**Background**

Laboratories draw acids, alkalis and solvents from glass stock bottles many times a day. Pouring into a measuring cylinder is slow, splashes and lets vapour out. We need a bottle-top dispenser: a hand-driven pump that screws onto the bottle and delivers a set dose. It is a premium instrument; accuracy and chemical resistance come before cost.

**Goals**

- Doses from 5 to 50 mL, settable at every 1 mL, with marks at least 2 mm apart.
- A 50 mL dose within 0.25 mL after adjustment. The laboratory can correct doses by 0.5 mL either way.
- Air can be purged at first filling without losing reagent.
- No drip between doses.
- The outlet can face any way with the dispenser tight on its bottle.
- Both valves can be reached for cleaning without opening the metering chamber.

**Constraints**

- Volume: 10,000 a year.
- Bottle: GL 45 thread to DIN 168, pitch 4 mm; neck bore 27 mm or more (ISO 4796-1). The separately sold filling tube has a 7 mm bore.
- Height closed: 310 mm at most. Mass: 600 g at most.
- Outlet at least 105 mm from the bottle's axis, to serve a 70 mm beaker beside a 2 L bottle.
- Hand force: 40 N at most for 50 mL of water in 3 s.
- It survives 150 N by hand at either end of the stroke or with the outlet shut, and 50 N down on the spout about 100 mm from the bottle's axis.
- Use at 15 to 40 °C; steam sterilising at 121 °C.
- The maker is a laboratory-equipment firm with injection moulding, CNC machining, sheet-metal work, welding, printing and test benches. It has the usual suppliers of glass, ceramics, seals, springs, tube and fasteners.

---

**What the hand and the bottle ask for**

The dose is bore area times stroke, so the bore comes first. Marks 2 mm apart need at least 100 mm of stroke for 50 mL, which caps the bore at 25.2 mm. The 310 mm height sets the other end. A 20 mm bore needs 159 mm of stroke and makes the dispenser about 322 mm tall. A 28 mm bore gives only 1.6 mm per mL. I take 24 mm: 452 mm² of area, 2.21 mm per mL and a stroke of 110.5 mm.

A 150 N push with the outlet shut gives 150 / 452 = 0.33 MPa, or 3.3 bar. Every joint between the piston and the outlet has to hold that. The same 150 N upward runs through the dose stop.

**A fixed glass cylinder under a moving sleeve**

A bare plunger with a stop rod beside it would work, but it leaves the glass open to knocks and adds a guide. Instead a sleeve moves over the cylinder, carries the scale and lifts the piston from its top. The piston and its rod's ribs, 23.6 mm across, together still have nearly 40 mm of glass to guide them at full lift.

The cylinder is bought precision-bore borosilicate, 24 x 32 mm. A bore error of 0.03 mm changes the dose by 2 x 0.03 / 24 = 0.25%, half the allowance. A shrunk fluoropolymer jacket covers it. A screwed collar clamps its flange to a valve block, so the glass bears only on plastic and rubber.

The sleeve is polypropylene with a 1.8 mm wall. In aluminium the same tube, about 35 cm³, would weigh 95 g instead of 32 g, and acid would attack it.

**A piston that stays tight as PTFE relaxes**

A solid PTFE piston seals when new and then creeps away from the glass. I use a PTFE cup with a 0.6 mm wall and a 2 mm sealing land, 24.08 mm across. Behind the land, on the dry side, a 19 x 2 mm O-ring sits in a 1.65 mm gap, squeezed 17.5%. The thin wall lets the ring spread the land as it wears.

**Locking the dose**

A plain screw clamp is the simple choice. Fingers put about 0.2 Nm on an M3 thread, so roughly 330 N of clamp. At a friction of 0.2 on two faces that holds about 130 N, less than the 150 N at the stop, and the plastic relaxes.

So the sliding stop has twelve saw teeth that lie in a rack inside the sleeve. The pitch is 1.105 mm, half a millilitre. About 20 mm² of tooth face carries the load: 150 / 20 = 7.5 MPa. Three quarters of a turn of the knob backs the stop off 0.375 mm, clear of the 0.25 mm teeth.

The stop strikes a ring snapped into a groove near the top of the glass. The sleeve widens upward by its draft, so their overlap is smallest at the 5 mL setting, where it is still 1.2 mm.

For calibration, the rod's top is an M10 x 1 screw in the seat ring. Turning it shifts the sleeve 1.5 mm either way, which is 1.5 / 2.21 = 0.68 mL on every dose. A lock nut under the top cap holds it.

**Two ball valves in one block**

All passages meet in one PTFE block that stands on the bottle's rim. Each valve is a screw-in PTFE body with an alumina seat, a 6 mm glass ball and a slotted retainer. Weight shuts the inlet. The outlet lies on its side, so it needs a spring: 0.96 mm of compression at 0.23 N/mm is 0.22 N, on a 14 mm² seat circle, so it opens at 0.16 bar.

Inlet valve and return tube must pass the neck together. They lie within a 26 mm circle, against a least bore of 27 mm.

**Purging back into the bottle**

Pumping the first strokes into a beaker wastes reagent, so the outlet gets a two-way valve. A cylindrical plug with O-rings would drag its rings across the ports. I use a taper stopcock in PTFE, 1:5, drawn in by a nut over a rubber ring, so it takes up its own wear. With the lever along the spout, a cross hole feeds the discharge tube. A quarter turn brings round a groove that leads back to the bottle. The cylinder's outlet hole is 3 mm wide, so that bubbles do not climb back.

**The spout**

The arm puts the outlet 119.5 mm from the axis. It slides on from the front, under the collar, and two latches nearly 38 mm tall hold it. A 50 N load 100 mm from the axis acts 66 mm beyond the latches: 3.3 Nm, spread over that height.

The discharge tube is 6 x 4 mm FEP, cut from extruded tube and bent hot to a 25 mm radius. Polypropylene bends more easily and costs less, but strong oxidising acids and some solvents attack it. A nozzle with a 2.4 mm bore holds the liquid back. Surface tension can hold ethanol in an open end up to 2 x √(0.84 x 0.022 / (789 x 9.81)) m, or 3.1 mm.

**Making 10,000 a year**

- Wetted bodies are turned from PTFE rod, and some are then drilled or milled; the recirculation body starts as plate and the return tube as tube. This asks for stock drill sizes, flat sealing floors and thread reliefs.
- The dry casing pieces are moulded polypropylene, with draft and even walls. Piston rod and sliding stop are glass-filled.
- Threads on the mouldings are cut on the lathe. The moulds then need no unscrewing cores, at the price of a turning step and, on most of them, a run-out groove.
- The sleeve is stripped off a long core, so its rack is only 0.25 mm deep, with ramps toward the way out.
- Bought: glass, jacket, seats, balls, spring, O-rings, tube fitting and fasteners. Rings in the reagent are perfluoroelastomer; the three dry ones are FKM.

**Order of assembly**

1. Nut ring, bottle nut and housing go over the block from above, then the vent cap.
2. The filled valves, return tube and link go in.
3. The jacketed cylinder is clamped by its collar.
4. The sleeve, with stop, pointer and knob, drops over the glass. The stop ring then snaps on through its open top.
5. Piston, seat ring, lock nut and top cap follow.
6. The spout is built as a unit and pushed on until it latches. Calibration comes before the cap is finally closed.

**Check against the brief**

- Range and setting: met; 5 to 50 mL, locked at every 0.5 mL, marks 2.21 mm apart.
- Dose within 0.25 mL: to be tested by weighing water.
- Correction of 0.5 mL: not shown yet. The screw gives 0.68 mL either way, but the maker's own adjustment comes out of that and has only 0.18 mL, or 0.4 mm. The length tolerances from block to seat ring have to be added up, and the screw's travel lengthened if they come to more.
- Purge without loss: missed in part. Cylinder and valves clear through the return passage, but the first dose has to fill about 105 mm of discharge tube and comes out 105 x 12.6 mm³ = 1.3 mL short. The instructions must have the user hold a beaker under the nozzle and press gently until liquid shows there, then turn the lever and send the rest of that stroke back to the bottle.
- No drip: to be tested; the sum holds for ethanol.
- Outlet faces any way: missed in part. The pump swivels freely with the nut eased, but a tight nut clamps the block on the rim. A separate bearing would free it and add a joint above the reagent. It has to go in before release; its seal and its hold under the spout's load are still to be worked out.
- Valve access: met. The spout comes off forward for the outlet valve. The inlet valve is reached from below, once the return tube is out.
- GL 45 thread and filling tube: met; 4 mm pitch, 7.5 mm barb. Least neck bore of 27 mm: to be tested. The 26 mm circle leaves 0.5 mm a side, and play in the bottle's thread can use that up. The play has to be worked out from the limits in DIN 168, and valve and return tube set closer together if it does.
- Height: met, 273 mm of the 310 mm allowed. Reach: met, 119.5 mm where 105 mm is asked.
- Mass: to be tested; estimate 486 g.
- Hand force: to be tested. The spring takes 0.0157 x 452 = 7 N as the valve opens; with estimates of 20 N seal drag and 9 N flow that makes 36 N.
- 150 N: to be tested. The stop teeth carry 7.5 MPa against polypropylene's yield of about 30 MPa, and the glass wall 1.2 MPa of hoop stress against the 7 MPa usually allowed. The glass's ground notch has square corners in the model; their radius and stress are still to be worked out. The stop ring's beads, the spout's latches, the taper seal and the top cap's snap need proof.
- 50 N on the spout: to be tested.
- Reagents: to be tested. All that the reagent flows through is PTFE, FEP, glass, alumina or perfluoroelastomer, except the outlet's Hastelloy spring, whose 0.35 mm wire has to be soaked in the strong acids. Hydrofluoric acid attacks the glass; the buyer has to be asked whether it is among the reagents, as it would need another cylinder and balls. The FEP tube's bend and the grip of ferrule and nozzle need testing after steaming.
- Use at 15 to 40 °C and steam at 121 °C: to be tested, above all the piston's grip on the glass when cold and after steaming.
- Cost: not costed.

The model still lacks the separate bearing.

One more trade-off: the stop ring is not meant to come off again, so a broken cylinder is replaced as one unit with its ring and with the collar and sleeve, which are caught between ring and flange.

design.py (build123d, millimetres) builds the pieces and their assembly, and ends with product, the parts list, where each made piece names the folder of its shop programs. Its other words: bodies: what moves as one, the first standing still; joins: how the copies of a body hold; joints: a tree, each at 0 in the pose drawn; after: joints that move first; holds_by: the pair that keeps a setting, or hand, or load; flexible: thin and springy; stops: copies that meet at the end of a range; springs: their two ends; order: each copy with the way it comes from, and how far; show: about six seconds of the product at work; comes_out: pulls right out; slack: loose by nature, but captive; yearly: how many are made in a year; spec: the ratings, loads, sizes and flows of such a product; turn: leaves its place by turning. Part 1 of 2:

FILE: design.py
"""Bottle-top dispenser, 5 to 50 mL, with recirculation valve."""
from math import cos, pi, radians, sin, sqrt, tan

from build123d import *


WALL, DRAFT, PLAY, TIGHT, RIBS = 1.8, 0.5, 0.2, 0.09, 12
SLOPE = tan(radians(DRAFT))

# Bottle nut, with the GL 45 thread of DIN 168
NUT_D, NUT_RIB_D, NUT_H, NUT_LIP, RIB_FOOT = 52, 56, 32.5, 4, 2.5
GL_MAJOR, GL_MINOR, GL_PITCH, GL_FLAT, GL_L, GL_RELIEF = 45.4, 42.7, 4, 1.2, 22, 45.6
NUT_LEAD, NUT_LEAD_ANGLE = 1, 20  # leads the lip over the block's O-ring

# Valve block
BLOCK_D, BLOCK_H, BLOCK_PITCH, FLANGE_D, FLANGE_H = 38, 60.5, 1.5, 42, 4
NECK_D, NECK_W, FLOOR_D, FLOOR_H, FLOOR_SEAL_Z = 36, 2, 23.85, 5.5, 2.8
INLET_Y, RISER_D, PURGE_D = 6, 5, 3  # inlet and outlet each have their own hole in the cylinder's floor
CORD, GROOVE_W, SEAL_D, SEAL_ROOT = 2, 2.6, 20.5, 20.6
THIN_CORD, GLAND, GLAND_W, SOCKET_LEAD = 1, 0.8, 1.3, 0.9
VALVE_RING_D, LINK_RING_D, NUT_RING_D, NUT_RING_ROOT = 10, 5.5, 36.5, 36.65
BLOCK_Z, NUT_RING_Z = NUT_H - NUT_LIP - FLANGE_H, NUT_H - NUT_LIP / 2
PORT_Z, RETURN_Z, VENT_Z, RETURN_X, VENT_X = 64, 51, 46, -10, 10  # return tube and inlet valve pass the 27 mm neck bore of ISO 4796-1
PORT_DRILL, PORT_DEPTH, PORT_TAP, RETURN_D = 12.5, 14, 11.5, 3.5
RETURN_M, RETURN_DRILL, RETURN_DEPTH, RETURN_TAP = 6, 5, 16, 14
RETURN_L, RETURN_BORE, RETURN_NOSE_D, RETURN_NOSE_L = 36, 3, 4.7, 3.5
RETURN_END_Z = BLOCK_Z + RETURN_DEPTH - RETURN_L
VENT_D, VENT_M, VENT_DRILL, VENT_DEPTH, VENT_TAP = 2.5, 6, 5, 10.5, 7.5
VENT_L, VENT_RELIEF, VENT_HEAD_D, VENT_HEAD_H = 6, 1.5, 9, 5

# Ball valves, measured along the flow from the seat's underside
VALVE_M, VALVE_PITCH, NOSE_D, NOSE_L, LEAD_IN = 14, 1.5, 12, 5, 0.5
WAY_D, SEAT_D, SEAT_H, SEAT_CONE, BALL_D = 4, 8.5, 2.5, 0.6, 6
CHAMBER_D, MOUTH_D, MOUTH_L = SEAT_D - TIGHT, SEAT_D + 0.4, 0.8
STACK_L, NIP = 15, 0.1  # seat and retainer stand out of the body, so that screwing it home clamps the seat
INLET_AF, INLET_HEX, SPIGOT_D, SPIGOT_L, BARB_D, BARB_L = 12, 4, 7, 10, 7.5, 4
OUTLET_AF, OUTLET_HEX, OUTLET_L, OUTLET_SEAL_Z = 10, 3, 20.5, 16.1
CAGE_BORE, CAGE_DEPTH, POCKET_D, POCKET_DEPTH, CAGE_HOLE, CAGE_SLOT = 6.3, 5.4, 4.7, 11, 3.5, 9
BALL_Z = SEAT_H - SEAT_CONE - WAY_D / 2 + BALL_D / sqrt(2)
BALL_LIFT = SEAT_H + CAGE_DEPTH - sqrt(BALL_D**2 - POCKET_D**2) / 2 - BALL_Z
SPRING_D, WIRE, COILS, SPRING_FREE = 4.5, 0.35, 8, 8
SPRING_Z = BALL_Z + sqrt(BALL_D**2 - (SPRING_D - 2 * WIRE) ** 2) / 2
SPRING_L = SEAT_H + POCKET_DEPTH - SPRING_Z
INLET_Z, OUTLET_X = BLOCK_Z + PORT_DEPTH - STACK_L, PORT_DEPTH - BLOCK_D / 2

# Housing and spout arm
HOUSING_Z, DECK_Z, HOUSING_D, CONE = NUT_H + 2 * PLAY, 76, 46.5, 1.3
HOUSING_H = DECK_Z - HOUSING_Z
HOUSING_FOOT = HOUSING_D + 2 * HOUSING_H * tan(radians(CONE))
NECK_Z = DECK_Z - WALL
ARM_H, WEDGE, FALL, HEEL_X, ARM_EDGE, WINDOW_X = 40, 9.3, 7.5, -41, 3.5, -98.5
SEAM_X = -HOUSING_D / 2 * sin(radians(WEDGE))
SEAM = Plane((SEAM_X, 0, 0), z_dir=(1, 0, -SLOPE))
WINDOW = Plane((WINDOW_X, 0, PORT_Z - DECK_Z), z_dir=(1, 0, -tan(radians(3))))
LATCH_X, LATCH_Y, LATCH_T, LATCH_BARB, LATCH_NOSE, THRUST_Y = -34, 14.8, 2.2, 0.8, 4, 6.8
REACH, BEND_R, NOSE_OUT_R, NOSE_IN_R, HOLDER_H = 119.5, 25, 30, 19, 5.5
BEND_X, BEND_Z = BEND_R - REACH, PORT_Z - BEND_R
TUBE_D, TUBE_END_Z = 6, 27
NOZZLE_D, NOZZLE_TIP, NOZZLE_BORE, NOZZLE_L, NOZZLE_SHANK = 5.4, 3.6, 2.4, 4.5, 7
NOZZLE_BARB_D, NOZZLE_BARB_Z = 4.3, 5
TIP_Z, TIP_H, TIP_D, BRIM_D, STRAP_W, STRAP_T = 18, 12.5, 8.6, 13.5, 3.5, 1.4
STRAP_SAG, STRAP_TOP = (26, 19.5), (47.5, 31.5)
TIP_FLOOR, TIP_BORE, TIP_TAPER, EYE_X, EYE_D = 1.5, 5.15, 3, -68, 12
EYE_Z = PORT_Z + (TUBE_D - EYE_D) / 2

# Recirculation valve: a stopcock with the 1:5 taper of PTFE keys
PLUG_X, HUB_D, LEVER_H, LEVER_GAP, BLADE_L, BLADE_W, LEVER_TURN = -33, 21, 11.5, 0.6, 20, 6.5, 90
BODY_L, BODY_W, BODY_H, BODY_Z = 30, 19, 27, 45
BODY_X = -BLOCK_D / 2 - PLAY
PLUG_D, PLUG_TAPER, PLUG_TIGHT, TAKE_UP = 12.6, 1 / 5, 0.04, 1
TAIL_M, TAIL_L, TAIL_FLAT, KEY_WASHER_D, KEY_WASHER_T, PLUG_RING_H, PLUG_NUT_AF, PLUG_NUT_H = 6, 9, 2.4, 12, 1.5, 1.6, 10, 5.2
STEM_D, STEM_TOP, STEM_FLAT, STEM_FLAT_L = 12, 41, 4.5, 10
STEM_NOTCH_D, STEM_NOTCH_W, STEM_NOTCH_DOWN, STEM_BEAD = 11.3, 2, 5, 0.25
BYPASS = ((PORT_Z, 3.4), (PORT_Z - 5, 2))  # the groove's two steps, each as its upper end and its floor's distance from the axis
LUG_IN, LUG_OUT, LUG_FROM, LUG_ARC = 8.3, 10.1, 30, 30
LINK_D, LINK_SOCKET, LINK_SEAL = 7, 4, 1.7
UNION_M, UNION_DRILL, UNION_DEPTH, UNION_TAP = 10, 9, 8.7, 7
FERRULE_D, FERRULE_T, FERRULE_L, UNION_NOSE, UNION_L, UNION_AF, UNION_HEX = 8.5, 1.2, 4.5, 3, 11, 10, 4
LINK_L = 2 * LINK_SOCKET
LINK_SEALS = (LINK_SEAL, LINK_L - LINK_SEAL)
VALVE_SOCKET = OUTLET_L - PORT_DEPTH
TUBE_X = BODY_X - BODY_L + UNION_DEPTH

# Cylinder, collar and piston
BORE, GLASS_D, JACKET_D = 24, 32, 33
GLASS_L, FOOT_D, FOOT_H, NOTCH_D, NOTCH_W, NOTCH_DOWN = 157, 36, 4, 30.8, 2.5, 5
GLASS_Z = BLOCK_Z + BLOCK_H
COLLAR_Z, COLLAR_D, COLLAR_H = DECK_Z + 2 * PLAY, 42.8, 19.2
COLLAR_BORE, COLLAR_THREAD, LEDGE_T = 36.4, 10, 2.5
PISTON_Z = BLOCK_Z + BLOCK_H + FLOOR_H
PISTON_D, PISTON_L, CROWN_T, LIP_D, LIP_Z, LIP_W = 23.8, 13, 2.5, 24.08, 5.3, 2
CUP_D, CUP_FLOOR_D, CUP_STEP, CUP_BEAD_D, CUP_BEAD_Z, CUP_MOUTH_D = 22.6, 21.5, 0.3, 21.9, 9, 22.8
PISTON_RING_D, PISTON_RING_ROOT = 19, 19.3
ROD_Z, ROD_D, ROD_L, WEB_T, ROD_CORE_D, ROD_DISCS = PISTON_Z + CROWN_T, 23.6, 176, 2.4, 15.5, (12.5, 83, 153.5)
ROD_VENT_D, ROD_VENT_Z = 2, 9.5

# Sleeve, scale and slider
CAPACITY, LEAST, SETTING = 50, 5, 25
PER_ML = 1000 / (pi * BORE**2 / 4)
DOSE, STROKE = SETTING * PER_ML, CAPACITY * PER_ML
SLEEVE_Z, SLEEVE_D, SLEEVE_L, ZERO_Z = 99.5, 42.2, 143.5, 226.5
SLOT_W, SLOT_TOP, OVERRUN = 5, 235, 0.5
SLOT_TURN = 13
TICK_FROM, TICK_ARCS, TICK_W, TICK_DEPTH = 20, {10: 27, 5: 21, 1: 16}, 0.5, 0.25
SLIDER_L, SLIDER_W, SLIDER_T, KEY_L = 14, 16, 2.4, 9
TOOTH, TOOTH_H, TEETH, RACK_ARC = PER_ML / 2, 0.25, 12, 52  # the slider locks at every half mL
STUD_M, STUD_L, STUD_AF, STUD_HEAD, INSERT_D, INSERT_L = 3, 12, 5.5, 2, 4, 5
STUD_Z = STUD_HEAD - WALL - SLIDER_T
KNOB_D, KNOB_H, FLUTES, POINTER_H, POINTER_REACH = 15, 8, 16, 5, 9.5
WASHER_D, WASHER_T, WASHER_SUNK = 7, 0.5, 0.2
KNOB_Z = POINTER_H - WASHER_SUNK + WASHER_T
SLIDER_Z, FULL_Z = ZERO_Z - DOSE, ZERO_Z - STROKE
STOP_Z = ZERO_Z + SLIDER_L / 2
STOP_D, STOP_ROOM, STOP_BEADS, STOP_BEAD_ARC, GUIDE_H = 38.4, 0.3, 4, 60, 2.5
STOP_DEPTH = GLASS_Z + GLASS_L + STOP_ROOM - STOP_Z
STOP_CATCH = GLASS_Z + GLASS_L - NOTCH_DOWN + NOTCH_W - STOP_Z

# Seat ring, calibration thread and top cap
RING_Z, RING_D, RING_RIB_D, RING_H = SLEEVE_Z + SLEEVE_L, 47.8, 50.2, 15.5
CAP_D, CAP_RIB_D, CAP_H = 45.4, 46.2, 14.5
RING_M, FINE, RING_BORE, RING_THREAD, RING_DECK, PILOT_D = 45, 1, 43.9, 8.5, 2.5, 43.6
SNAP_D, SNAP_BARB, SNAP_Z, SNAP_RISE, TAB_W, TAB_PITCH = 41.2, 0.6, 6, tan(radians(30)), 12, 18
PRY_W, PRY_H, BOSS_FROM, BOSS_TO = 8, 1.5, 9.5, 19
SCREW_M, SCREW_L, RELIEF = 10, 19, 2
LOCK_AF, LOCK_H = 16, 5


def sleeve_r(z):
    """The sleeve's outer radius at a height above the floor."""
    return SLEEVE_D / 2 + (z - SLEEVE_Z) * SLOPE


def plug_d(z):
    """The diameter of the plug's seat at a height above the body's underside."""
    return PLUG_D - (BODY_H - z) * PLUG_TAPER


def turned(*points, mode=Mode.ADD):
    """Revolves an outline of (radius, z) about the Z axis."""
    with BuildSketch(Plane.XZ) as outline:
        Polygon(*points, align=None)
    return revolve(outline.sketch, Axis.Z, mode=mode)


def post(d, z0, z1, taper=0, at=(0, 0), mode=Mode.ADD):
    """A round of diameter d at z0 that narrows by its draft toward z1."""
    with BuildSketch(Plane.XY.offset(z0)) as foot:
        with Locations(at):
            Circle(d / 2)
    if not taper:
        return extrude(foot.sketch, z1 - z0, mode=mode)
    top = d / 2 - abs(z1 - z0) * tan(radians(taper))
    return add(Solid.make_cone(d / 2, top, abs(z1 - z0), Plane((*at, z0), z_dir=(0, 0, z1 - z0))), mode=mode)


def drilled(mouth, way, *steps, lead=False):
    """A stepped hole from its mouth along a direction; each step is (diameter, depth). The lead-in is for an O-ring."""
    for d, depth in steps:
        add(Solid.make_cylinder(d / 2, depth, Plane(mouth, z_dir=way)), mode=Mode.SUBTRACT)
    if lead:
        r = steps[0][0] / 2
        add(Solid.make_cone(r + SOCKET_LEAD * tan(radians(30)), r, SOCKET_LEAD, Plane(mouth, z_dir=way)), mode=Mode.SUBTRACT)


def hexagon(af, z0, z1):
    with BuildSketch(Plane.XY.offset(z0)) as section:
        RegularPolygon(af / 2, 6, major_radius=False)
    extrude(section.sketch, z1 - z0)


def ribbed(d, rib_d, crest, height, blend=0):
    """A drafted drum with grip ribs."""
    with BuildSketch() as section:
        Circle(d / 2)
        with PolarLocations(rib_d / 2, RIBS):
            Polygon((0, -crest / 2), (0, crest / 2), (-3, crest / 2 + 1.5), (-3, -crest / 2 - 1.5), align=None)
        if blend:
            fillet(section.vertices().group_by(lambda v: round(Vector(v).length, 2))[0], blend)
    return extrude(section.sketch, height, taper=0.7)


def hex_socket(af, z, depth):
    """A socket for an ISO 2936 key, sunk from z."""
    with BuildSketch(Plane.XY.offset(z)) as socket:
        RegularPolygon(af / 2 + 0.08, 6, major_radius=False)
    extrude(socket.sketch, -depth, taper=DRAFT, mode=Mode.SUBTRACT)


def widest(builder, z):
    """The largest round edge at a height."""
    return builder.edges().filter_by(GeomType.CIRCLE).filter_by_position(Axis.Z, z - 0.01, z + 0.01).sort_by(SortBy.RADIUS)[-1]


def neck_in(root, z, width):
    """Cuts a groove round a shaft, centred on z."""
    turned((root / 2, z - width / 2), (root, z - width / 2), (root, z + width / 2), (root / 2, z + width / 2), mode=Mode.SUBTRACT)


def sectors(count, start, arc, *points, mode=Mode.ADD):
    """Evenly spaced sectors of an outline of (radius, z), the first from the angle start."""
    with BuildSketch(Plane.XZ) as outline:
        Polygon(*points, align=None)
    sector = revolve(outline.sketch, Axis.Z, arc, mode=Mode.PRIVATE)
    add([sector.rotate(Axis.Z, start + 360 * k / count) for k in range(count)], mode=mode)


def tube(outside, inside, length):
    with BuildPart() as p:
        post(outside, 0, length)
        post(inside, 0, length, mode=Mode.SUBTRACT)
    return p.part


def make_bottle_nut(threaded=True):
    r, rib, under = NUT_D / 2, NUT_RIB_D / 2 + 0.2, NUT_H - NUT_LIP
    minor, major, lip = GL_MINOR / 2, GL_MAJOR / 2, BLOCK_D / 2 + PLAY
    lead = lip + (NUT_LIP - NUT_LEAD) * SLOPE
    mouth = GL_FLAT / 2 + (major - minor + 0.2) * tan(radians(30))
    with BuildPart() as groove:
        with BuildSketch(Plane.XZ):
            Polygon((minor - 0.2, -mouth), (major, -GL_FLAT / 2), (major, GL_FLAT / 2), (minor - 0.2, mouth), align=None)
        sweep(path=Edge.make_helix(GL_PITCH, GL_PITCH, major), is_frenet=True)
    with BuildPart() as p:
        ribbed(NUT_D, NUT_RIB_D, 2, NUT_H, blend=3)
        turned((minor + under * SLOPE, 0), (r + 0.2, 0), (rib, RIB_FOOT), (rib, NUT_H - 3), (r - 0.2, NUT_H),
               (lip, NUT_H), (lead, under + NUT_LEAD), (lead + NUT_LEAD * tan(radians(NUT_LEAD_ANGLE)), under), (minor, under), mode=Mode.INTERSECT)
        if threaded:
            post(GL_RELIEF, GL_L, under, mode=Mode.SUBTRACT)  # relief, as the thread is chased and not moulded
            for turn in range(-1, GL_L // GL_PITCH + 1):
                add(Pos(0, 0, turn * GL_PITCH) * groove.part, mode=Mode.SUBTRACT)
    return p.part


def make_valve_block():
    r, neck, top = BLOCK_D / 2, NECK_Z - BLOCK_Z, BLOCK_H + FLOOR_H
    with BuildPart() as p:
        turned((0, 0), (FLANGE_D / 2, 0), (FLANGE_D / 2, FLANGE_H), (r, FLANGE_H),
               (r, neck), (NECK_D / 2, neck), (NECK_D / 2, neck + NECK_W), (r, neck + NECK_W),
               (r, BLOCK_H - 1), (r - 1, BLOCK_H), (FLOOR_D / 2, BLOCK_H), (FLOOR_D / 2, top - 0.5), (FLOOR_D / 2 - 0.5, top), (0, top))
        neck_in(NUT_RING_ROOT, NUT_RING_Z - BLOCK_Z, GLAND_W)
        neck_in(SEAL_ROOT, BLOCK_H + FLOOR_SEAL_Z, GROOVE_W)
        port = (VALVE_M, PORT_TAP), (PORT_DRILL, PORT_DEPTH)
        drilled((0, INLET_Y, 0), (0, 0, 1), *port, (RISER_D, top))  # inlet
        drilled((0, 0, top), (0, 0, -1), (PURGE_D, PISTON_Z - PORT_Z))  # outlet: too narrow for air to climb back
        drilled((-r, 0, PORT_Z - BLOCK_Z), (1, 0, 0), *port, (WAY_D, r + WAY_D / 2))
        drilled((-r, 0, RETURN_Z - BLOCK_Z), (1, 0, 0), (LINK_D, LINK_SOCKET), (WAY_D, r + RETURN_X + WAY_D / 2), lead=True)  # return
        drilled((RETURN_X, 0, 0), (0, 0, 1), (RETURN_M, RETURN_TAP), (RETURN_DRILL, RETURN_DEPTH), (RETURN_D, RETURN_Z - BLOCK_Z))
        drilled((r, 0, VENT_Z - BLOCK_Z), (-1, 0, 0), (VENT_M, VENT_TAP), (VENT_DRILL, VENT_DEPTH))  # vent
        drilled((VENT_X, 0, 0), (0, 0, 1), (VENT_D, VENT_Z - BLOCK_Z))
    return p.part


def make_inlet_valve():  # the barb takes a filling tube of 9 x 7 FEP
    r, nose, face, end = VALVE_M / 2, STACK_L - NOSE_L, STACK_L - NIP, -INLET_HEX - SPIGOT_L
    with BuildPart() as p:
        turned((0, end), (SPIGOT_D / 2 - 0.3, end), (BARB_D / 2, end + BARB_L - 1), (BARB_D / 2, end + BARB_L),
               (SPIGOT_D / 2, end + BARB_L), (SPIGOT_D / 2, 0), (r, 0), (r, nose - LEAD_IN), (NOSE_D / 2, nose),
               (NOSE_D / 2, STACK_L - GLAND), (VALVE_RING_D / 2, STACK_L - GLAND), (VALVE_RING_D / 2, face),
               (MOUTH_D / 2, face), (CHAMBER_D / 2, face - MOUTH_L), (CHAMBER_D / 2, 0), (0, 0))
        hexagon(INLET_AF, -INLET_HEX, 0)
        post(WAY_D, end, 0, mode=Mode.SUBTRACT)
    return p.part


def make_outlet_valve():  # filled from its nose, and driven by the hexagon on its spigot
    r, spigot, shoulder = VALVE_M / 2, NOSE_D / 2 - 0.05, OUTLET_L - OUTLET_HEX
    with BuildPart() as p:
        turned((MOUTH_D / 2, NIP), (VALVE_RING_D / 2, NIP), (VALVE_RING_D / 2, GLAND), (NOSE_D / 2, GLAND), (NOSE_D / 2, NOSE_L),
               (r, NOSE_L + LEAD_IN), (r, PORT_DEPTH - LEAD_IN), (spigot, PORT_DEPTH), (spigot, shoulder), (0, shoulder),
               (0, STACK_L), (CHAMBER_D / 2, STACK_L), (CHAMBER_D / 2, NIP + MOUTH_L))
        neck_in(NOSE_D - 2 * GLAND, OUTLET_SEAL_Z, GLAND_W)
        hexagon(OUTLET_AF, shoulder, OUTLET_L)
        post(WAY_D, STACK_L, OUTLET_L, mode=Mode.SUBTRACT)
    return p.part


def make_seat():
    with BuildPart() as p:
        post(SEAT_D, 0, SEAT_H)
        chamfer(p.edges().filter_by(GeomType.CIRCLE), 0.2)
        turned((0, 0), (WAY_D / 2, 0), (WAY_D / 2, SEAT_H - SEAT_CONE), (WAY_D / 2 + SEAT_CONE, SEAT_H), (0, SEAT_H), mode=Mode.SUBTRACT)
    return p.part


def make_ball():
    with BuildPart() as p:
        Sphere(BALL_D / 2)
    return p.part


def make_retainer():
    """A slotted cage: its two legs guide the ball and press on the seat; the pocket's rim stops the ball, and the pocket holds the spring."""
    with BuildPart() as p:
        post(SEAT_D, 0, STACK_L - SEAT_H)
        drilled((0, 0, 0), (0, 0, 1), (CAGE_BORE, CAGE_DEPTH), (POCKET_D, POCKET_DEPTH), (CAGE_HOLE, STACK_L))
        Box(2 * SEAT_D, WAY_D, 2 * CAGE_SLOT, mode=Mode.SUBTRACT)
    return p.part


def make_spring():
    return tube(SPRING_D, SPRING_D - 2 * WIRE, SPRING_L)


def make_vent_cap():
    r = VENT_M / 2
    with BuildPart() as p:
        post(VENT_HEAD_D, 0, VENT_HEAD_H, taper=1)
        fillet(p.edges().sort_by(Axis.Z)[-1], 0.6)
        turned((0, 0), (r - 0.7, 0), (r - 0.7, -VENT_RELIEF), (r, -VENT_RELIEF), (r, 0.7 - VENT_L), (r - 0.7, -VENT_L), (0, -VENT_L))
        hex_socket(4, VENT_HEAD_H, 3)
        post(1.7, VENT_HEAD_H, -VENT_L, taper=DRAFT, mode=Mode.SUBTRACT)  # breathing hole
    return p.part


def housing_window():  # for the recirculation body
    with BuildPart() as p:
        with BuildSketch(Plane.YZ.offset(-BLOCK_D / 3)):
            with Locations((0, BODY_Z + BODY_H / 2 - HOUSING_Z)):
                Rectangle(BODY_W + PLAY, BODY_H + PLAY)
        extrude(amount=-HOUSING_D, taper=-DRAFT)
    return p.part

def make_housing():
    foot, sill, under = HOUSING_FOOT, HOUSING_H - ARM_H - PLAY, HOUSING_H - WALL
    with BuildPart() as recess:  # the arm's cheeks lie flush in it
        post(2 * foot, sill, HOUSING_H + 1)
        split(bisect_by=Plane((SEAM_X + PLAY, 0, HOUSING_H), z_dir=SEAM.z_dir), keep=Keep.BOTTOM)
        post(foot - 2 * WALL - PLAY, 0, under, taper=CONE, mode=Mode.SUBTRACT)
    with BuildPart() as coring:  # leaves two ribs that centre the back on the block
        post(foot - 2 * WALL, 0, under, taper=CONE)
        fillet(widest(coring, under), 0.5)
        split(bisect_by=Plane((SEAM_X + WALL, 0, 0), z_dir=(1, 0, -2 * SLOPE)))
        with BuildSketch():
            with PolarLocations(HOUSING_D / 2 - 2, 2, -40, 160):
                Rectangle(8, 0.8)
        extrude(amount=under, taper=-DRAFT, mode=Mode.SUBTRACT)
    with BuildPart() as p:
        post(foot, 0, HOUSING_H, taper=CONE)
        fillet(p.edges().sort_by(Axis.Z)[-1], 0.6)
        add(recess.part, mode=Mode.SUBTRACT)
        with BuildSketch(Plane.XY.offset(sill)):  # two latches hold the arm; a blade from below presses them in
            root, inner, tip = -BLOCK_D / 3, LATCH_Y - LATCH_T, LATCH_X - LATCH_NOSE
            Polygon((root, inner), (root, LATCH_Y), (LATCH_X, LATCH_Y), (LATCH_X, LATCH_Y + LATCH_BARB),
                    (LATCH_X - 1.2, LATCH_Y + LATCH_BARB), (tip, LATCH_Y - 0.4), (tip, inner), align=None)
            mirror(about=Plane.XZ)
        extrude(amount=under - sill - 0.8, taper=DRAFT)
        add(coring.part, mode=Mode.SUBTRACT)
        post(BLOCK_D + PLAY, under, 0, taper=-DRAFT, mode=Mode.SUBTRACT)
        post(BLOCK_D - 1.2, under, HOUSING_H, mode=Mode.SUBTRACT)  # lip that snaps into the block's neck
        add(housing_window(), mode=Mode.SUBTRACT)
        drilled((foot / 2, 0, VENT_Z - HOUSING_Z), (-1, 0, 0), (VENT_HEAD_D + 2 * PLAY, 5))
    return p.part


def make_recirculation_body():  # the origin lies on the plug's axis
    back = BODY_X - PLUG_X
    with BuildPart() as p:
        with Locations((back, 0, 0)):
            Box(BODY_L, BODY_W, BODY_H, align=(Align.MAX, Align.CENTER, Align.MIN))
        turned((0, 0), (plug_d(0) / 2, 0), (PLUG_D / 2, BODY_H), (0, BODY_H), mode=Mode.SUBTRACT)
        drilled((back, 0, PORT_Z - BODY_Z), (-1, 0, 0), (NOSE_D, VALVE_SOCKET), (WAY_D, BODY_L), lead=True)
        drilled((back, 0, RETURN_Z - BODY_Z), (-1, 0, 0), (LINK_D, LINK_SOCKET), (WAY_D, back), lead=True)
        drilled((back - BODY_L, 0, PORT_Z - BODY_Z), (1, 0, 0), (UNION_M, UNION_TAP), (UNION_DRILL, UNION_DEPTH))
    return p.part


def make_plug():  # its nut draws it into the taper, and takes up wear
    r, stem, top = TAIL_M / 2, STEM_D / 2, BODY_H + TAKE_UP
    with BuildPart() as p:
        turned((0, -TAIL_L), (r - 0.7, -TAIL_L), (r, 0.7 - TAIL_L), (r, TAKE_UP), ((plug_d(TAKE_UP) + PLUG_TIGHT) / 2, TAKE_UP),
               ((plug_d(top) + PLUG_TIGHT) / 2, top), (stem, top), (stem, STEM_TOP - 0.5), (stem - 0.5, STEM_TOP), (0, STEM_TOP))
        neck_in(STEM_NOTCH_D, STEM_TOP - STEM_NOTCH_DOWN, STEM_NOTCH_W)
        with Locations((0, 0, STEM_TOP)), PolarLocations(STEM_FLAT, 3, 180, 270):  # three flats take the lever one way only
            Box(STEM_D, STEM_D, STEM_FLAT_L, align=(Align.MIN, Align.CENTER, Align.MAX), mode=Mode.SUBTRACT)
        with Locations((0, -TAIL_FLAT, TAKE_UP)):  # keys the washer
            Box(TAIL_M, TAIL_M, 2 * TAIL_L, align=(Align.CENTER, Align.MAX, Align.MAX), mode=Mode.SUBTRACT)
        drilled((PLUG_D, 0, PORT_Z - BODY_Z), (-1, 0, 0), (WAY_D, 2 * PLUG_D))  # to the spout
        for z, floor in BYPASS:  # back to the bottle
            with BuildSketch(Plane.XZ.offset(floor)):
                with Locations((0, (z + RETURN_Z) / 2 - BODY_Z)):
                    SlotCenterToCenter(z - RETURN_Z, WAY_D, rotation=90)
            extrude(amount=PLUG_D, mode=Mode.SUBTRACT)
    return p.part


def make_key_washer():  # turns with the plug, so that nothing unscrews the nut
    with BuildPart() as p:
        with BuildSketch(mode=Mode.PRIVATE) as hole:
            Circle(TAIL_M / 2 + 0.05)
            split(bisect_by=Plane.XZ.offset(TAIL_FLAT + 0.05), keep=Keep.BOTTOM)
        with BuildSketch():
            Circle(KEY_WASHER_D / 2)
            add(hole.sketch, mode=Mode.SUBTRACT)
        extrude(amount=-KEY_WASHER_T)
    return p.part


def make_lever():
    under, stem_top, lug = LEVER_H - WALL, BODY_Z + STEM_TOP - DECK_Z - LEVER_GAP, -WALL - LEVER_GAP
    r, bead, notch = (STEM_D - TIGHT) / 2, STEM_D / 2 - STEM_BEAD, stem_top - STEM_NOTCH_DOWN
    with BuildPart() as socket:  # with three flats, and a bead for the stem's notch
        turned((0, 0), (r + 0.1, 0), (r + 0.04, notch - 0.9), (bead, notch + 0.2), (bead, notch + 0.85), (r + 0.04, notch + 0.98),
               (r, stem_top - 0.5), (r - 0.3, stem_top), (0, stem_top))
        for x, y in ((-1, 0), (0, -1), (1, 0)):
            split(bisect_by=Plane((x * (STEM_FLAT - 0.03), y * (STEM_FLAT - 0.03), stem_top), z_dir=(-x, -y, -SLOPE)))
    with BuildPart() as blade:
        with BuildSketch():
            Rectangle(BLADE_L, BLADE_W, align=(Align.MAX, Align.CENTER))
        extrude(amount=LEVER_H - 1.5, taper=1.5)
        fillet(blade.edges().group_by(Axis.Z)[-1].sort_by(Axis.X)[0], 4.5)
        fillet([e for e in blade.edges() if abs(e.center().Y) > 1 and e.center().Z > 1 and e.center().X < -1], 0.8)
    with BuildPart() as p:
        post(HUB_D, 0, LEVER_H, taper=1)
        fillet(p.edges().sort_by(Axis.Z)[-1], 0.6)
        add(blade.part)
        fillet([e for e in p.edges(Select.NEW) if e.center().Z > 1], 0.8)
        post(HUB_D - 2 * WALL, 0, under, taper=1, mode=Mode.SUBTRACT)  # coring, boss and stop lugs
        with BuildSketch():
            Rectangle(BLADE_L - 2.4, BLADE_W - 2 * WALL, align=(Align.MAX, Align.CENTER))
        extrude(amount=under - 2.5, taper=1.5, mode=Mode.SUBTRACT)
        post(STEM_D + 2.6, under, 0.5, taper=DRAFT)
        sectors(2, LUG_FROM, LUG_ARC, (LUG_IN, lug), (LUG_OUT, lug), (LUG_OUT, under), (LUG_IN - 0.1, under), (LUG_IN, 0))
        add(socket.part, mode=Mode.SUBTRACT)
    return p.part


def arm_form(inset):
    """The arm's outside, or with an inset the room in it; z = 0 is the deck."""
    centre, r = Vector(BEND_X + 0.6, BEND_Z - DECK_Z), NOSE_OUT_R - inset
    flank = Plane((0, HOUSING_D / 2 - inset, 0), z_dir=(0, cos(radians(CONE)), sin(radians(CONE))))
    flank = Plane(Rot(0, 0, WEDGE) * flank.location)
    with BuildPart() as p:
        with BuildSketch(Plane.XZ):
            with BuildLine():
                nose = CenterArc(centre, r, 90 + FALL, 90 - FALL - CONE)
                back = PolarLine(nose @ 0, REACH, FALL)
                front = PolarLine(nose @ 1, 10, 270 - CONE)
                Polyline(front @ 1, ((back @ 1).X, (front @ 1).Y), back @ 1)
            make_face()
        extrude(amount=HOUSING_D, dir=(0, 1, 0))
        split(bisect_by=flank, keep=Keep.BOTTOM)
        side = p.faces().sort_by(Axis.Y)[-1].edges()
        fillet(side - [side.sort_by(Axis.Z)[0], side.sort_by(Axis.X)[-1]], ARM_EDGE - inset)
        mirror(about=Plane.XZ)
        split(bisect_by=Plane.XY.offset(-inset), keep=Keep.BOTTOM)
        split(bisect_by=SEAM.offset(inset), keep=Keep.BOTTOM)
    return p.part


def arm_underside(reach=HOUSING_D):
    """All that lies below the arm's lower edge."""
    centre, tip = Vector(BEND_X, BEND_Z - DECK_Z), BEND_Z - DECK_Z - HOLDER_H
    with BuildPart() as p:
        with BuildSketch(Plane.XZ):
            with BuildLine():
                throat = CenterArc(centre, NOSE_IN_R, 66, 111)
                drop = PolarLine(throat @ 1, (throat @ 1).Y - tip, 267, length_mode=LengthMode.VERTICAL)
                Polyline(drop @ 1, (-REACH - reach, tip), (-REACH - reach, tip - reach), (reach, tip - reach),
                         (reach, -ARM_H), (HEEL_X, -ARM_H), throat @ 0)
            make_face()
            fillet(vertices().sort_by_distance(drop @ 1)[0], 1.5)
            fillet(vertices().sort_by_distance((HEEL_X, -ARM_H))[0], 10)
        extrude(amount=reach, both=True)
    return p.part


def make_spout_arm():
    bend, trough = BEND_Z - DECK_Z, TUBE_D / 2 + PLAY
    with BuildPart() as room:
        add(arm_form(WALL))
        split(bisect_by=WINDOW)
        with BuildSketch(Plane.XY.offset(-WALL)):  # ribs for the housing's latches, and for the thrust of the recirculation body
            shift = (ARM_H - WALL) * SLOPE
            with Locations((LATCH_X - shift + 0.05, LATCH_Y - shift + 0.1), (BODY_X - BODY_L - 0.1 - WALL, THRUST_Y)):
                Rectangle(WALL, 10, align=Align.MIN)
            mirror(about=Plane.XZ)
        extrude(amount=-ARM_H, taper=DRAFT, mode=Mode.SUBTRACT)
    with BuildPart() as channel:  # the tube lies open in the bend and passes through a ring at the tip
        with BuildSketch(Plane.XZ):
            with Locations((BEND_X, bend)):
                Rectangle(2 * BEND_R, 2 * BEND_R, align=(Align.MAX, Align.MIN))
                Circle(BEND_R - trough, mode=Mode.SUBTRACT)
        extrude(amount=TUBE_D, both=True)
        with BuildSketch(Plane.XY.offset(bend)):
            Rectangle(3 * REACH, 2 * trough)
        extrude(amount=ARM_H, taper=-DRAFT, mode=Mode.INTERSECT)
        with BuildSketch(Plane.XZ):  # its walls fall back toward the ring
            with Locations((BEND_X, bend)):
                Rectangle(2 * BEND_R, 2 * BEND_R, align=(Align.MAX, Align.MIN))
            with Locations((BEND_X + 3.5, bend)):
                Circle(NOSE_OUT_R, mode=Mode.SUBTRACT)
        extrude(amount=2 * TUBE_D, both=True)
        split(bisect_by=WINDOW, keep=Keep.BOTTOM)
    with BuildPart() as p:
        add(arm_form(0))
        add([arm_underside(), room.part, channel.part], mode=Mode.SUBTRACT)
        post(2 * trough - 0.1, bend, bend - HOLDER_H, taper=DRAFT, at=(-REACH, 0), mode=Mode.SUBTRACT)
        post(HOUSING_D - 2 * WALL, -WALL, -ARM_H, taper=-CONE, mode=Mode.SUBTRACT)
        post(BLOCK_D + 2 * PLAY, 0, -WALL, mode=Mode.SUBTRACT)  # openings for block, plug and stop lugs
        post(PLUG_D + 3 * PLAY, 0, -WALL, at=(PLUG_X, 0), mode=Mode.SUBTRACT)
        inner, outer = LUG_IN - 0.3, LUG_OUT + 0.3
        with Locations((PLUG_X, 0)):
            sectors(2, LUG_FROM, LUG_ARC + LEVER_TURN, (inner, -3), (outer, -3), (outer, 0), (inner, 0), mode=Mode.SUBTRACT)
    return p.part


def make_discharge_tube():  # the origin is its end in the recirculation body
    with BuildPart() as p:
        with BuildLine(Plane.XZ):
            FilletPolyline((0, 0), (-REACH - TUBE_X, 0), (-REACH - TUBE_X, TUBE_END_Z - PORT_Z), radius=BEND_R)
        with BuildSketch(Plane.YZ):
            Circle(TUBE_D / 2)
            Circle(WAY_D / 2, mode=Mode.SUBTRACT)
        sweep()
    return p.part


FERRULE_CONE = (FERRULE_D / 2 - 0.5, FERRULE_T), (TUBE_D / 2 + PLAY, FERRULE_L)


def make_ferrule():  # z = 0 seals on the port's floor
    with BuildPart() as p:
        turned((TUBE_D / 2, 0), (FERRULE_D / 2, 0), (FERRULE_D / 2, FERRULE_T), *FERRULE_CONE, (TUBE_D / 2, FERRULE_L))
    return p.part


def make_tube_screw():  # lies as the ferrule does, and its cone closes that on the tube
    with BuildPart() as p:
        post(UNION_DRILL - PLAY, FERRULE_T + 0.3, UNION_NOSE)
        post(UNION_M, UNION_NOSE, UNION_L)
        hexagon(UNION_AF, UNION_L, UNION_L + UNION_HEX)
        turned((0, FERRULE_T), *FERRULE_CONE, (TUBE_D / 2 + PLAY, UNION_L + UNION_HEX), (0, UNION_L + UNION_HEX), mode=Mode.SUBTRACT)
    return p.part


def make_nozzle():
    r, shank, barb = NOZZLE_BORE / 2, (WAY_D + TIGHT) / 2, NOZZLE_BARB_D / 2
    with BuildPart() as p:
        turned((r, -NOZZLE_L), (NOZZLE_TIP / 2, -NOZZLE_L), (NOZZLE_D / 2, -0.5), (NOZZLE_D / 2, 0), (shank, 0),
               (shank, NOZZLE_BARB_Z), (barb, NOZZLE_BARB_Z), (shank - 0.25, NOZZLE_SHANK), (r, NOZZLE_SHANK))
    return p.part


def make_return_link():
    with BuildPart() as p:
        post(LINK_D - 0.1, 0, LINK_L)
        chamfer(p.edges().filter_by(GeomType.CIRCLE), 0.3)
        for z in LINK_SEALS:
            neck_in(LINK_D - 2 * GLAND, z, GLAND_W)
        post(RETURN_D, 0, LINK_L, mode=Mode.SUBTRACT)
    return p.part


def make_return_tube():  # screwed in until its nose seats
    nose = RETURN_L - RETURN_NOSE_L
    with BuildPart() as p:
        turned((RETURN_BORE / 2, 0), (RETURN_M / 2, 0), (RETURN_M / 2, nose - 0.7), (RETURN_NOSE_D / 2, nose),
               (RETURN_NOSE_D / 2, RETURN_L), (RETURN_BORE / 2, RETURN_L))
    return p.part


def make_tip_cap():
    r, eye_x, eye_z = TIP_D / 2, EYE_X + REACH, EYE_Z - TIP_Z
    with BuildPart() as p:
        turned((0, 0), (r - 1.2, 0.2), (r - 0.4, 1), (r, TIP_H - 1.7), (BRIM_D / 2, TIP_H - 1.2),
               (BRIM_D / 2, TIP_H - 0.4), (0, TIP_H + 0.3))
        with BuildSketch(Plane.XZ):  # the tether sags, and curls up into the arm
            with BuildLine():
                sag = ThreePointArc((5, TIP_H - 0.8), STRAP_SAG, STRAP_TOP)
                TangentArc(sag @ 1, (eye_x, eye_z - EYE_D / 2 - 1), tangent=sag % 1)
                offset(amount=STRAP_T / 2)
            make_face()
        extrude(amount=STRAP_W / 2, both=True)
        with Locations(Plane.YZ.offset(eye_x)), Locations((0, eye_z)):  # the wide eye slides and swings on the tube
            Cylinder(EYE_D / 2 + STRAP_T, STRAP_T)
            Cylinder(EYE_D / 2, 2 * STRAP_T, mode=Mode.SUBTRACT)
        post(TIP_BORE, TIP_FLOOR, TIP_H + 1, taper=-TIP_TAPER, mode=Mode.SUBTRACT)  # wedges on the tube's end
    return p.part


def make_cylinder():  # foot flange, lead-ins and ground notch
    r, bore, notch = GLASS_D / 2, BORE / 2, GLASS_L - NOTCH_DOWN
    with BuildPart() as p:
        turned((bore + 0.55, 0), (FOOT_D / 2, 0), (FOOT_D / 2, FOOT_H), (r, FOOT_H), (r, notch), (NOTCH_D / 2, notch),
               (NOTCH_D / 2, notch + NOTCH_W), (r, notch + NOTCH_W), (r, GLASS_L - 1), (r - 0.6, GLASS_L),
               (bore + 0.7, GLASS_L), (bore, GLASS_L - 2), (bore, 1.5))
    return p.part


def make_jacket():  # shrunk tight on the glass, between its flange and the stop ring
    return tube(JACKET_D, GLASS_D - TIGHT, STOP_Z - GLASS_Z - FOOT_H - 0.5)


def make_collar():
    ledge, bore, rim = GLASS_Z + FOOT_H - COLLAR_Z, JACKET_D / 2 + PLAY, COLLAR_D / 2 - 2.4
    with BuildPart() as p:
        post(COLLAR_D, 0, COLLAR_H, taper=0.7)
        fillet(p.edges().sort_by(Axis.Z)[-1], 0.8)
        turned((0, 0), (BLOCK_D / 2, 0), (BLOCK_D / 2, COLLAR_THREAD), (COLLAR_BORE / 2, COLLAR_THREAD), (COLLAR_BORE / 2, ledge),
               (bore, ledge), (bore, ledge + LEDGE_T), (rim - 0.1, ledge + LEDGE_T), (rim, COLLAR_H), (0, COLLAR_H), mode=Mode.SUBTRACT)
        fillet(widest(p, ledge + LEDGE_T), 0.8)
    return p.part


def make_stop_ring():  # pushed on warm, its beads snap into the notch of the glass; the lip is open above each, for the mould
    r, top, catch = GLASS_D / 2 + 0.05, STOP_DEPTH, STOP_CATCH
    with BuildPart() as p:
        post(STOP_D, 0, top + 2, taper=1)
        turned((0, 0), (r + 0.1, 0), (r, top), (BORE / 2 + 1, top), (BORE / 2 + 1.5, top + 2), (0, top + 2), mode=Mode.SUBTRACT)
        sectors(STOP_BEADS, 0, STOP_BEAD_ARC, (r + 0.3, catch - 2.6), (r + 0.3, catch), (r - 0.57, catch), (r - 0.55, catch - 0.6))
        sectors(STOP_BEADS, 0, STOP_BEAD_ARC, (1, catch), (r + 0.1, catch), (r + 0.2, top + 2), (1, top + 2), mode=Mode.SUBTRACT)
    return p.part


def make_piston():  # a thin-walled cup on the rod; an O-ring on its dry side presses the sealing land to the glass
    r, low, high = PISTON_D / 2, LIP_Z - LIP_W / 2, LIP_Z + LIP_W / 2
    with BuildPart() as p:
        turned((0, 0), (r - 0.5, 0), (r, 1), (r, low - 2), (LIP_D / 2, low), (LIP_D / 2, high), (r, high + 2), (r, PISTON_L),
               (CUP_MOUTH_D / 2, PISTON_L), (CUP_BEAD_D / 2, CUP_BEAD_Z), (CUP_D / 2, CUP_BEAD_Z), (CUP_D / 2, CROWN_T + CUP_STEP),
               (CUP_FLOOR_D / 2, CROWN_T + CUP_STEP), (CUP_FLOOR_D / 2, CROWN_T), (0, CROWN_T))
    return p.part


def make_piston_rod():  # ribbed like a syringe's plunger; its upper end is the calibration screw
    r, foot, neck, barb = ROD_D / 2, CUP_D / 2 - 0.05, CUP_BEAD_D / 2 - 0.1, CUP_BEAD_Z - CROWN_T
    screw, root, start = SCREW_M / 2, SCREW_M / 2 - 0.7, ROD_L - SCREW_L
    low, high = ROD_DISCS[0], ROD_DISCS[-1]
    with BuildPart() as p:
        turned((0, 0), (foot - 1, 0), (foot, 0.8), (foot, barb), (neck, barb), (neck, low), (0, low))
        neck_in(PISTON_RING_ROOT, LIP_Z - CROWN_T, GROOVE_W)
        with BuildSketch(Plane.XY.offset(low)):
            with PolarLocations(0, 4):
                Polygon((0, -WEB_T / 2 - 0.2), (r, -WEB_T / 2), (r, WEB_T / 2), (0, WEB_T / 2 + 0.2), align=None)
            Circle(r, mode=Mode.INTERSECT)
        extrude(amount=high - low)
        for z in ROD_DISCS:
            turned((0, z - WEB_T / 2 - 0.3), (r - 0.3, z - WEB_T / 2), (r - 0.3, z + WEB_T / 2), (0, z + WEB_T / 2 + 0.3))
        turned((0, high), (root, high), (root, start), (screw, start), (screw, ROD_L - 0.7), (root, ROD_L), (0, ROD_L))
        post(ROD_CORE_D, 0, low - WEB_T / 2, taper=1, mode=Mode.SUBTRACT)
        drilled((r, 0, ROD_VENT_Z), (-1, 0, 0), (ROD_VENT_D, ROD_D))  # lets the air out as the cup is snapped on
        post(4.4, ROD_L, start - RELIEF, taper=DRAFT, mode=Mode.SUBTRACT)
        hex_socket(5, ROD_L, 6)
    return p.part


def make_o_ring(bore, cord=THIN_CORD):
    with BuildPart() as p:
        Torus((bore + cord) / 2, cord / 2)
    return p.part

def make_sleeve():
    r0, r1, top = SLEEVE_D / 2, sleeve_r(RING_Z), SLEEVE_L + RING_H - RING_DECK
    guide, pilot, start, end = JACKET_D / 2 + PLAY, PILOT_D / 2, SLEEVE_L + RELIEF, SLEEVE_L + RING_THREAD - 0.5
    slot_z = FULL_Z - SLIDER_L / 2 - OVERRUN
    with BuildPart() as p:
        turned((guide, 0), (r0, 0), (r1, SLEEVE_L), (pilot, SLEEVE_L), (pilot, start), (RING_M / 2, start), (RING_M / 2, end - 0.7),
               (pilot, end), (pilot, top), (r0 - WALL + top * SLOPE, top), (r0 - WALL + GUIDE_H * SLOPE, GUIDE_H), (guide, GUIDE_H))
        fillet(widest(p, 0), 2)
        fillet(widest(p, GUIDE_H), 0.6)
        with Locations((-r0, 0, slot_z - SLEEVE_Z)):
            Box(8, SLOT_W, SLOT_TOP - slot_z, align=(Align.CENTER, Align.CENTER, Align.MIN), mode=Mode.SUBTRACT)
        # Saw teeth inside the slot's edges: their square faces carry the stop, their ramps strip off the core
        steps = [FULL_Z + (k - TEETH / 2) * TOOTH for k in range(round(STROKE / TOOTH) + TEETH + 1)]
        rack = [(sleeve_r(z) - WALL + deep, z - SLEEVE_Z) for z in steps for deep in (0.02, TOOTH_H)][:-1]
        sectors(1, 180 - RACK_ARC / 2, RACK_ARC, (guide, rack[0][1]), *rack[1:], (guide, rack[-1][1]), mode=Mode.SUBTRACT)
        ticks = []
        for ml in (0, *range(LEAST, CAPACITY + 1)):
            z = ZERO_Z - ml * PER_ML
            arc = next(arc for step, arc in TICK_ARCS.items() if ml % step == 0)
            with BuildSketch(Plane.XZ, mode=Mode.PRIVATE) as vee:
                with Locations((-sleeve_r(z), z - SLEEVE_Z)):
                    Polygon((TICK_DEPTH, 0), (-TICK_DEPTH, TICK_W), (-TICK_DEPTH, -TICK_W), align=None)
            tick = revolve(vee.sketch, Axis.Z, arc, mode=Mode.PRIVATE)
            ticks += [tick.rotate(Axis.Z, TICK_FROM), tick.rotate(Axis.Z, -TICK_FROM - arc)]
        add(ticks, mode=Mode.SUBTRACT)
    return p.part


def make_stud():
    with BuildPart() as p:
        with BuildSketch():
            RegularPolygon(STUD_AF / 2, 6, major_radius=False)
        extrude(amount=STUD_HEAD)
        post(STUD_M, 0, -STUD_L)
    return p.part


STUD_PLACE = Location((0, 0, STUD_Z), (180, 0, 0))


def make_sliding_stop():  # z points out of the sleeve from its skin, x up the slot
    axis, end = sleeve_r(FULL_Z), SLIDER_L / 2
    teeth = [((k - TEETH / 2) * TOOTH, high - WALL) for k in range(TEETH + 1) for high in (0, TOOTH_H - 0.02)][:-1]
    with BuildPart() as p:
        with BuildSketch(Plane.XZ):
            Polygon((-end, -WALL - SLIDER_T), (end, -WALL - SLIDER_T), (end, -WALL), *teeth[::-1], (-end, -WALL), align=None)
        revolve(axis=Axis((0, 0, -axis), (1, 0, 0)))
        Box(2 * SLIDER_L, SLIDER_W, axis, mode=Mode.INTERSECT)
        with BuildSketch(Plane.XY.offset(-WALL - 1)):
            RectangleRounded(KEY_L, SLOT_W - PLAY, 1)
        extrude(amount=WALL + 3, taper=1)
        add([Pos(0, 0, -sunk) * STUD_PLACE * make_stud() for sunk in (0, 1)], mode=Mode.SUBTRACT)
    return p.part


def make_pointer():  # lies as the sliding stop does
    r = sleeve_r(ZERO_Z)
    with BuildPart() as p:
        post(KNOB_D + 0.2, -3, POINTER_H, taper=1)
        fillet(p.edges().sort_by(Axis.Z)[-1], 0.5)
        for z, reach, root in ((-3, POINTER_REACH + 0.5, 7), (POINTER_H - 0.5, KNOB_D / 2 + 0.3, 4)):
            with BuildSketch(Plane.XY.offset(z)):  # a point toward each scale
                Polygon((root, 0), (0.3, reach), (-0.3, reach), (-root, 0), (-0.3, -reach), (0.3, -reach), align=None)
        loft()
        with Locations((0, 0, -r)):
            Cylinder(r, 2 * KNOB_D, rotation=(0, 90, 0), mode=Mode.SUBTRACT)
        with BuildSketch(Plane.XY.offset(0.5)):  # key in the slot
            RectangleRounded(SLIDER_L, SLOT_W - 2 * PLAY, 0.5)
        extrude(amount=-WALL)
        with BuildSketch(Plane.XY.offset(-WALL)):  # pocket for the sliding stop's key, and coring
            RectangleRounded(KEY_L + 0.1, SLOT_W - 0.1, 1)
            with GridLocations(0, 9.6, 1, 2):
                SlotOverall(6, 1.8)
        extrude(amount=POINTER_H - PLAY, taper=1, mode=Mode.SUBTRACT)
        post(STUD_M + 0.4, 0, POINTER_H, mode=Mode.SUBTRACT)
        post(WASHER_D + 2 * PLAY, POINTER_H - WASHER_SUNK, POINTER_H, mode=Mode.SUBTRACT)
    return p.part


def make_washer():  # the knob bears on it alone, close to the stud
    return tube(WASHER_D, STUD_M + 0.2, WASHER_T)


def make_knob():
    with BuildPart() as p:
        post(KNOB_D, 0, KNOB_H, taper=3)
        fillet(p.edges().sort_by(Axis.Z)[-1], 0.6)
        with Locations((0, 0, 1)), PolarLocations(KNOB_D / 2 + 0.7, FLUTES):
            Cone(1.1, 1.7, KNOB_H, align=(Align.CENTER, Align.CENTER, Align.MIN), mode=Mode.SUBTRACT)
        post(INSERT_D, 0, INSERT_L + 1, mode=Mode.SUBTRACT)
        turned((4, 0), (5.5, 0), (5.2, KNOB_H - 2.5), (4.1, KNOB_H - 2.5), mode=Mode.SUBTRACT)  # coring
    return p.part


def make_insert():
    return tube(INSERT_D, STUD_M, -INSERT_L)


def make_seat_ring():
    r, rib, deck, snap = RING_D / 2, RING_RIB_D / 2 + 0.2, RING_H - RING_DECK, SNAP_D / 2
    neck, catch = snap - SNAP_BARB - 0.1, RING_H + SNAP_Z
    with BuildPart() as tabs:  # four stiff tabs hold the top cap by steep catches, so that it can lift the piston
        turned((neck - WALL, RING_H), (neck, RING_H), (neck, catch - 0.1 * SNAP_RISE), (snap, catch + SNAP_BARB * SNAP_RISE),
               (snap, catch + 0.7), (neck, catch + 3), (neck - WALL + 0.2, catch + 3))
        with BuildSketch(Plane.XY.offset(RING_H)):
            with GridLocations(0, TAB_PITCH, 1, 2):
                Rectangle(RING_D, TAB_W)
        extrude(amount=CAP_H, taper=1, mode=Mode.INTERSECT)
    with BuildPart() as p:
        ribbed(RING_D, RING_RIB_D, 2, RING_H, blend=1.5)
        turned((RING_M / 2, 0), (r - 0.3, 0), (rib, RIB_FOOT), (rib, RING_H - 4.5), (r - 0.9, RING_H), (0, RING_H), (0, deck),
               (RING_BORE / 2, deck), (RING_BORE / 2, RING_THREAD), (RING_M / 2, RING_THREAD), mode=Mode.INTERSECT)
        add(tabs.part)
        post(SCREW_M + 5, deck, BOSS_FROM, taper=1)  # boss for the calibration screw
        post(SCREW_M + 5, RING_H, BOSS_TO, taper=1)
        post(SCREW_M, 0, BOSS_TO, mode=Mode.SUBTRACT)
    return p.part


def make_nut(m, af, height):
    with BuildPart() as p:
        hexagon(af, 0, height)
        post(m, 0, height, mode=Mode.SUBTRACT)
    return p.part


def make_top_cap():
    r, rib, bore, bead = CAP_D / 2, CAP_RIB_D / 2 + 0.2, SNAP_D / 2 + 0.1, SNAP_D / 2 - SNAP_BARB
    with BuildPart() as form:
        post(2 * rib, 0, CAP_H)
        fillet(form.edges().sort_by(Axis.Z)[-1], 2)
        chamfer(form.edges().sort_by(Axis.Z)[0], rib - r + 0.4)
    with BuildPart() as p:
        ribbed(CAP_D, CAP_RIB_D, 1, CAP_H)
        add(form.part, mode=Mode.INTERSECT)
        turned((0, 0), (bore + 0.07, 0), (bore, SNAP_Z - 2.8), (bead, SNAP_Z - 0.6), (bead, SNAP_Z), (bore, SNAP_Z + (bore - bead) * SNAP_RISE),
               (bore - 0.1, CAP_H - WALL), (0, CAP_H - WALL), mode=Mode.SUBTRACT)  # with a snap bead
        fillet(widest(p, CAP_H - WALL), 0.8)
        with Locations((0, r, 0)):  # a screwdriver pries it off here
            Box(PRY_W, PRY_W, 2 * PRY_H, mode=Mode.SUBTRACT)
    return p.part


INLET = Location((0, INLET_Y, INLET_Z))
OUTLET = Location((OUTLET_X, 0, PORT_Z), (0, -90, 0))
LINK = Location((LINK_SOCKET - BLOCK_D / 2, 0, RETURN_Z), (0, -90, 0))
UNION = Location((TUBE_X, 0, PORT_Z), (0, -90, 0))
SLIDER = Rot(0, 0, SLOT_TURN) * Location((-sleeve_r(SLIDER_Z), 0, SLIDER_Z), (0, -90 - DRAFT, 0))

if __name__ == "__main__":
    seat, ball, retainer = make_seat(), make_ball(), make_retainer()
    valve_ring, link_ring = make_o_ring(VALVE_RING_D), make_o_ring(LINK_RING_D)
    assembly = Compound(children=[
        Location((0, 0, BLOCK_Z)) * make_valve_block(),  # Valve block-1
        Location((0, 0, 0)) * make_bottle_nut(),  # Bottle nut-1
        Location((0, 0, NUT_RING_Z)) * make_o_ring(NUT_RING_D),  # Nut O-ring-1
        Location((0, 0, HOUSING_Z)) * make_housing(),  # Housing-1
        Location((BLOCK_D / 2, 0, VENT_Z), (0, 90, 0)) * make_vent_cap(),  # Vent cap-1
        INLET * make_inlet_valve(),  # Inlet valve-1
        OUTLET * make_outlet_valve(),  # Outlet valve-1
        INLET * Pos(0, 0, STACK_L - GLAND / 2) * valve_ring,  # Valve O-ring-1
        OUTLET * Pos(0, 0, GLAND / 2) * valve_ring,  # Valve O-ring-2
        OUTLET * Pos(0, 0, OUTLET_SEAL_Z) * valve_ring,  # Outlet O-ring-1
        *[valve * seat for valve in (INLET, OUTLET)],  # Valve seat
        *[valve * Pos(0, 0, BALL_Z) * ball for valve in (INLET, OUTLET)],  # Valve ball
        *[valve * Pos(0, 0, SEAT_H) * retainer for valve in (INLET, OUTLET)],  # Retainer
        OUTLET * Pos(0, 0, SPRING_Z) * make_spring(),  # Spring-1
        Location((RETURN_X, 0, RETURN_END_Z)) * make_return_tube(),  # Return tube-1
        LINK * make_return_link(),  # Return link-1
        *[LINK * Pos(0, 0, z) * link_ring for z in LINK_SEALS],  # Link O-ring
        Location((PLUG_X, 0, BODY_Z)) * make_recirculation_body(),  # Recirculation body-1
        Location((PLUG_X, 0, BODY_Z)) * make_plug(),  # Plug-1
        Location((PLUG_X, 0, BODY_Z)) * make_key_washer(),  # Key washer-1
        Location((PLUG_X, 0, BODY_Z - KEY_WASHER_T - PLUG_RING_H / 2)) * make_o_ring(TAIL_M, CORD),  # Plug O-ring-1
        Location((PLUG_X, 0, BODY_Z - KEY_WASHER_T - PLUG_RING_H), (180, 0, 0)) * make_nut(TAIL_M, PLUG_NUT_AF, PLUG_NUT_H),  # Plug nut-1
        Location((PLUG_X, 0, DECK_Z + LEVER_GAP)) * make_lever(),  # Lever-1
        Location((0, 0, DECK_Z)) * make_spout_arm(),  # Spout arm-1
        Location((TUBE_X, 0, PORT_Z)) * make_discharge_tube(),  # Discharge tube-1
        UNION * make_ferrule(),  # Ferrule-1
        UNION * make_tube_screw(),  # Tube screw-1
        Location((-REACH, 0, TUBE_END_Z)) * make_nozzle(),  # Nozzle-1
        Location((-REACH, 0, TIP_Z)) * make_tip_cap(),  # Tip cap-1
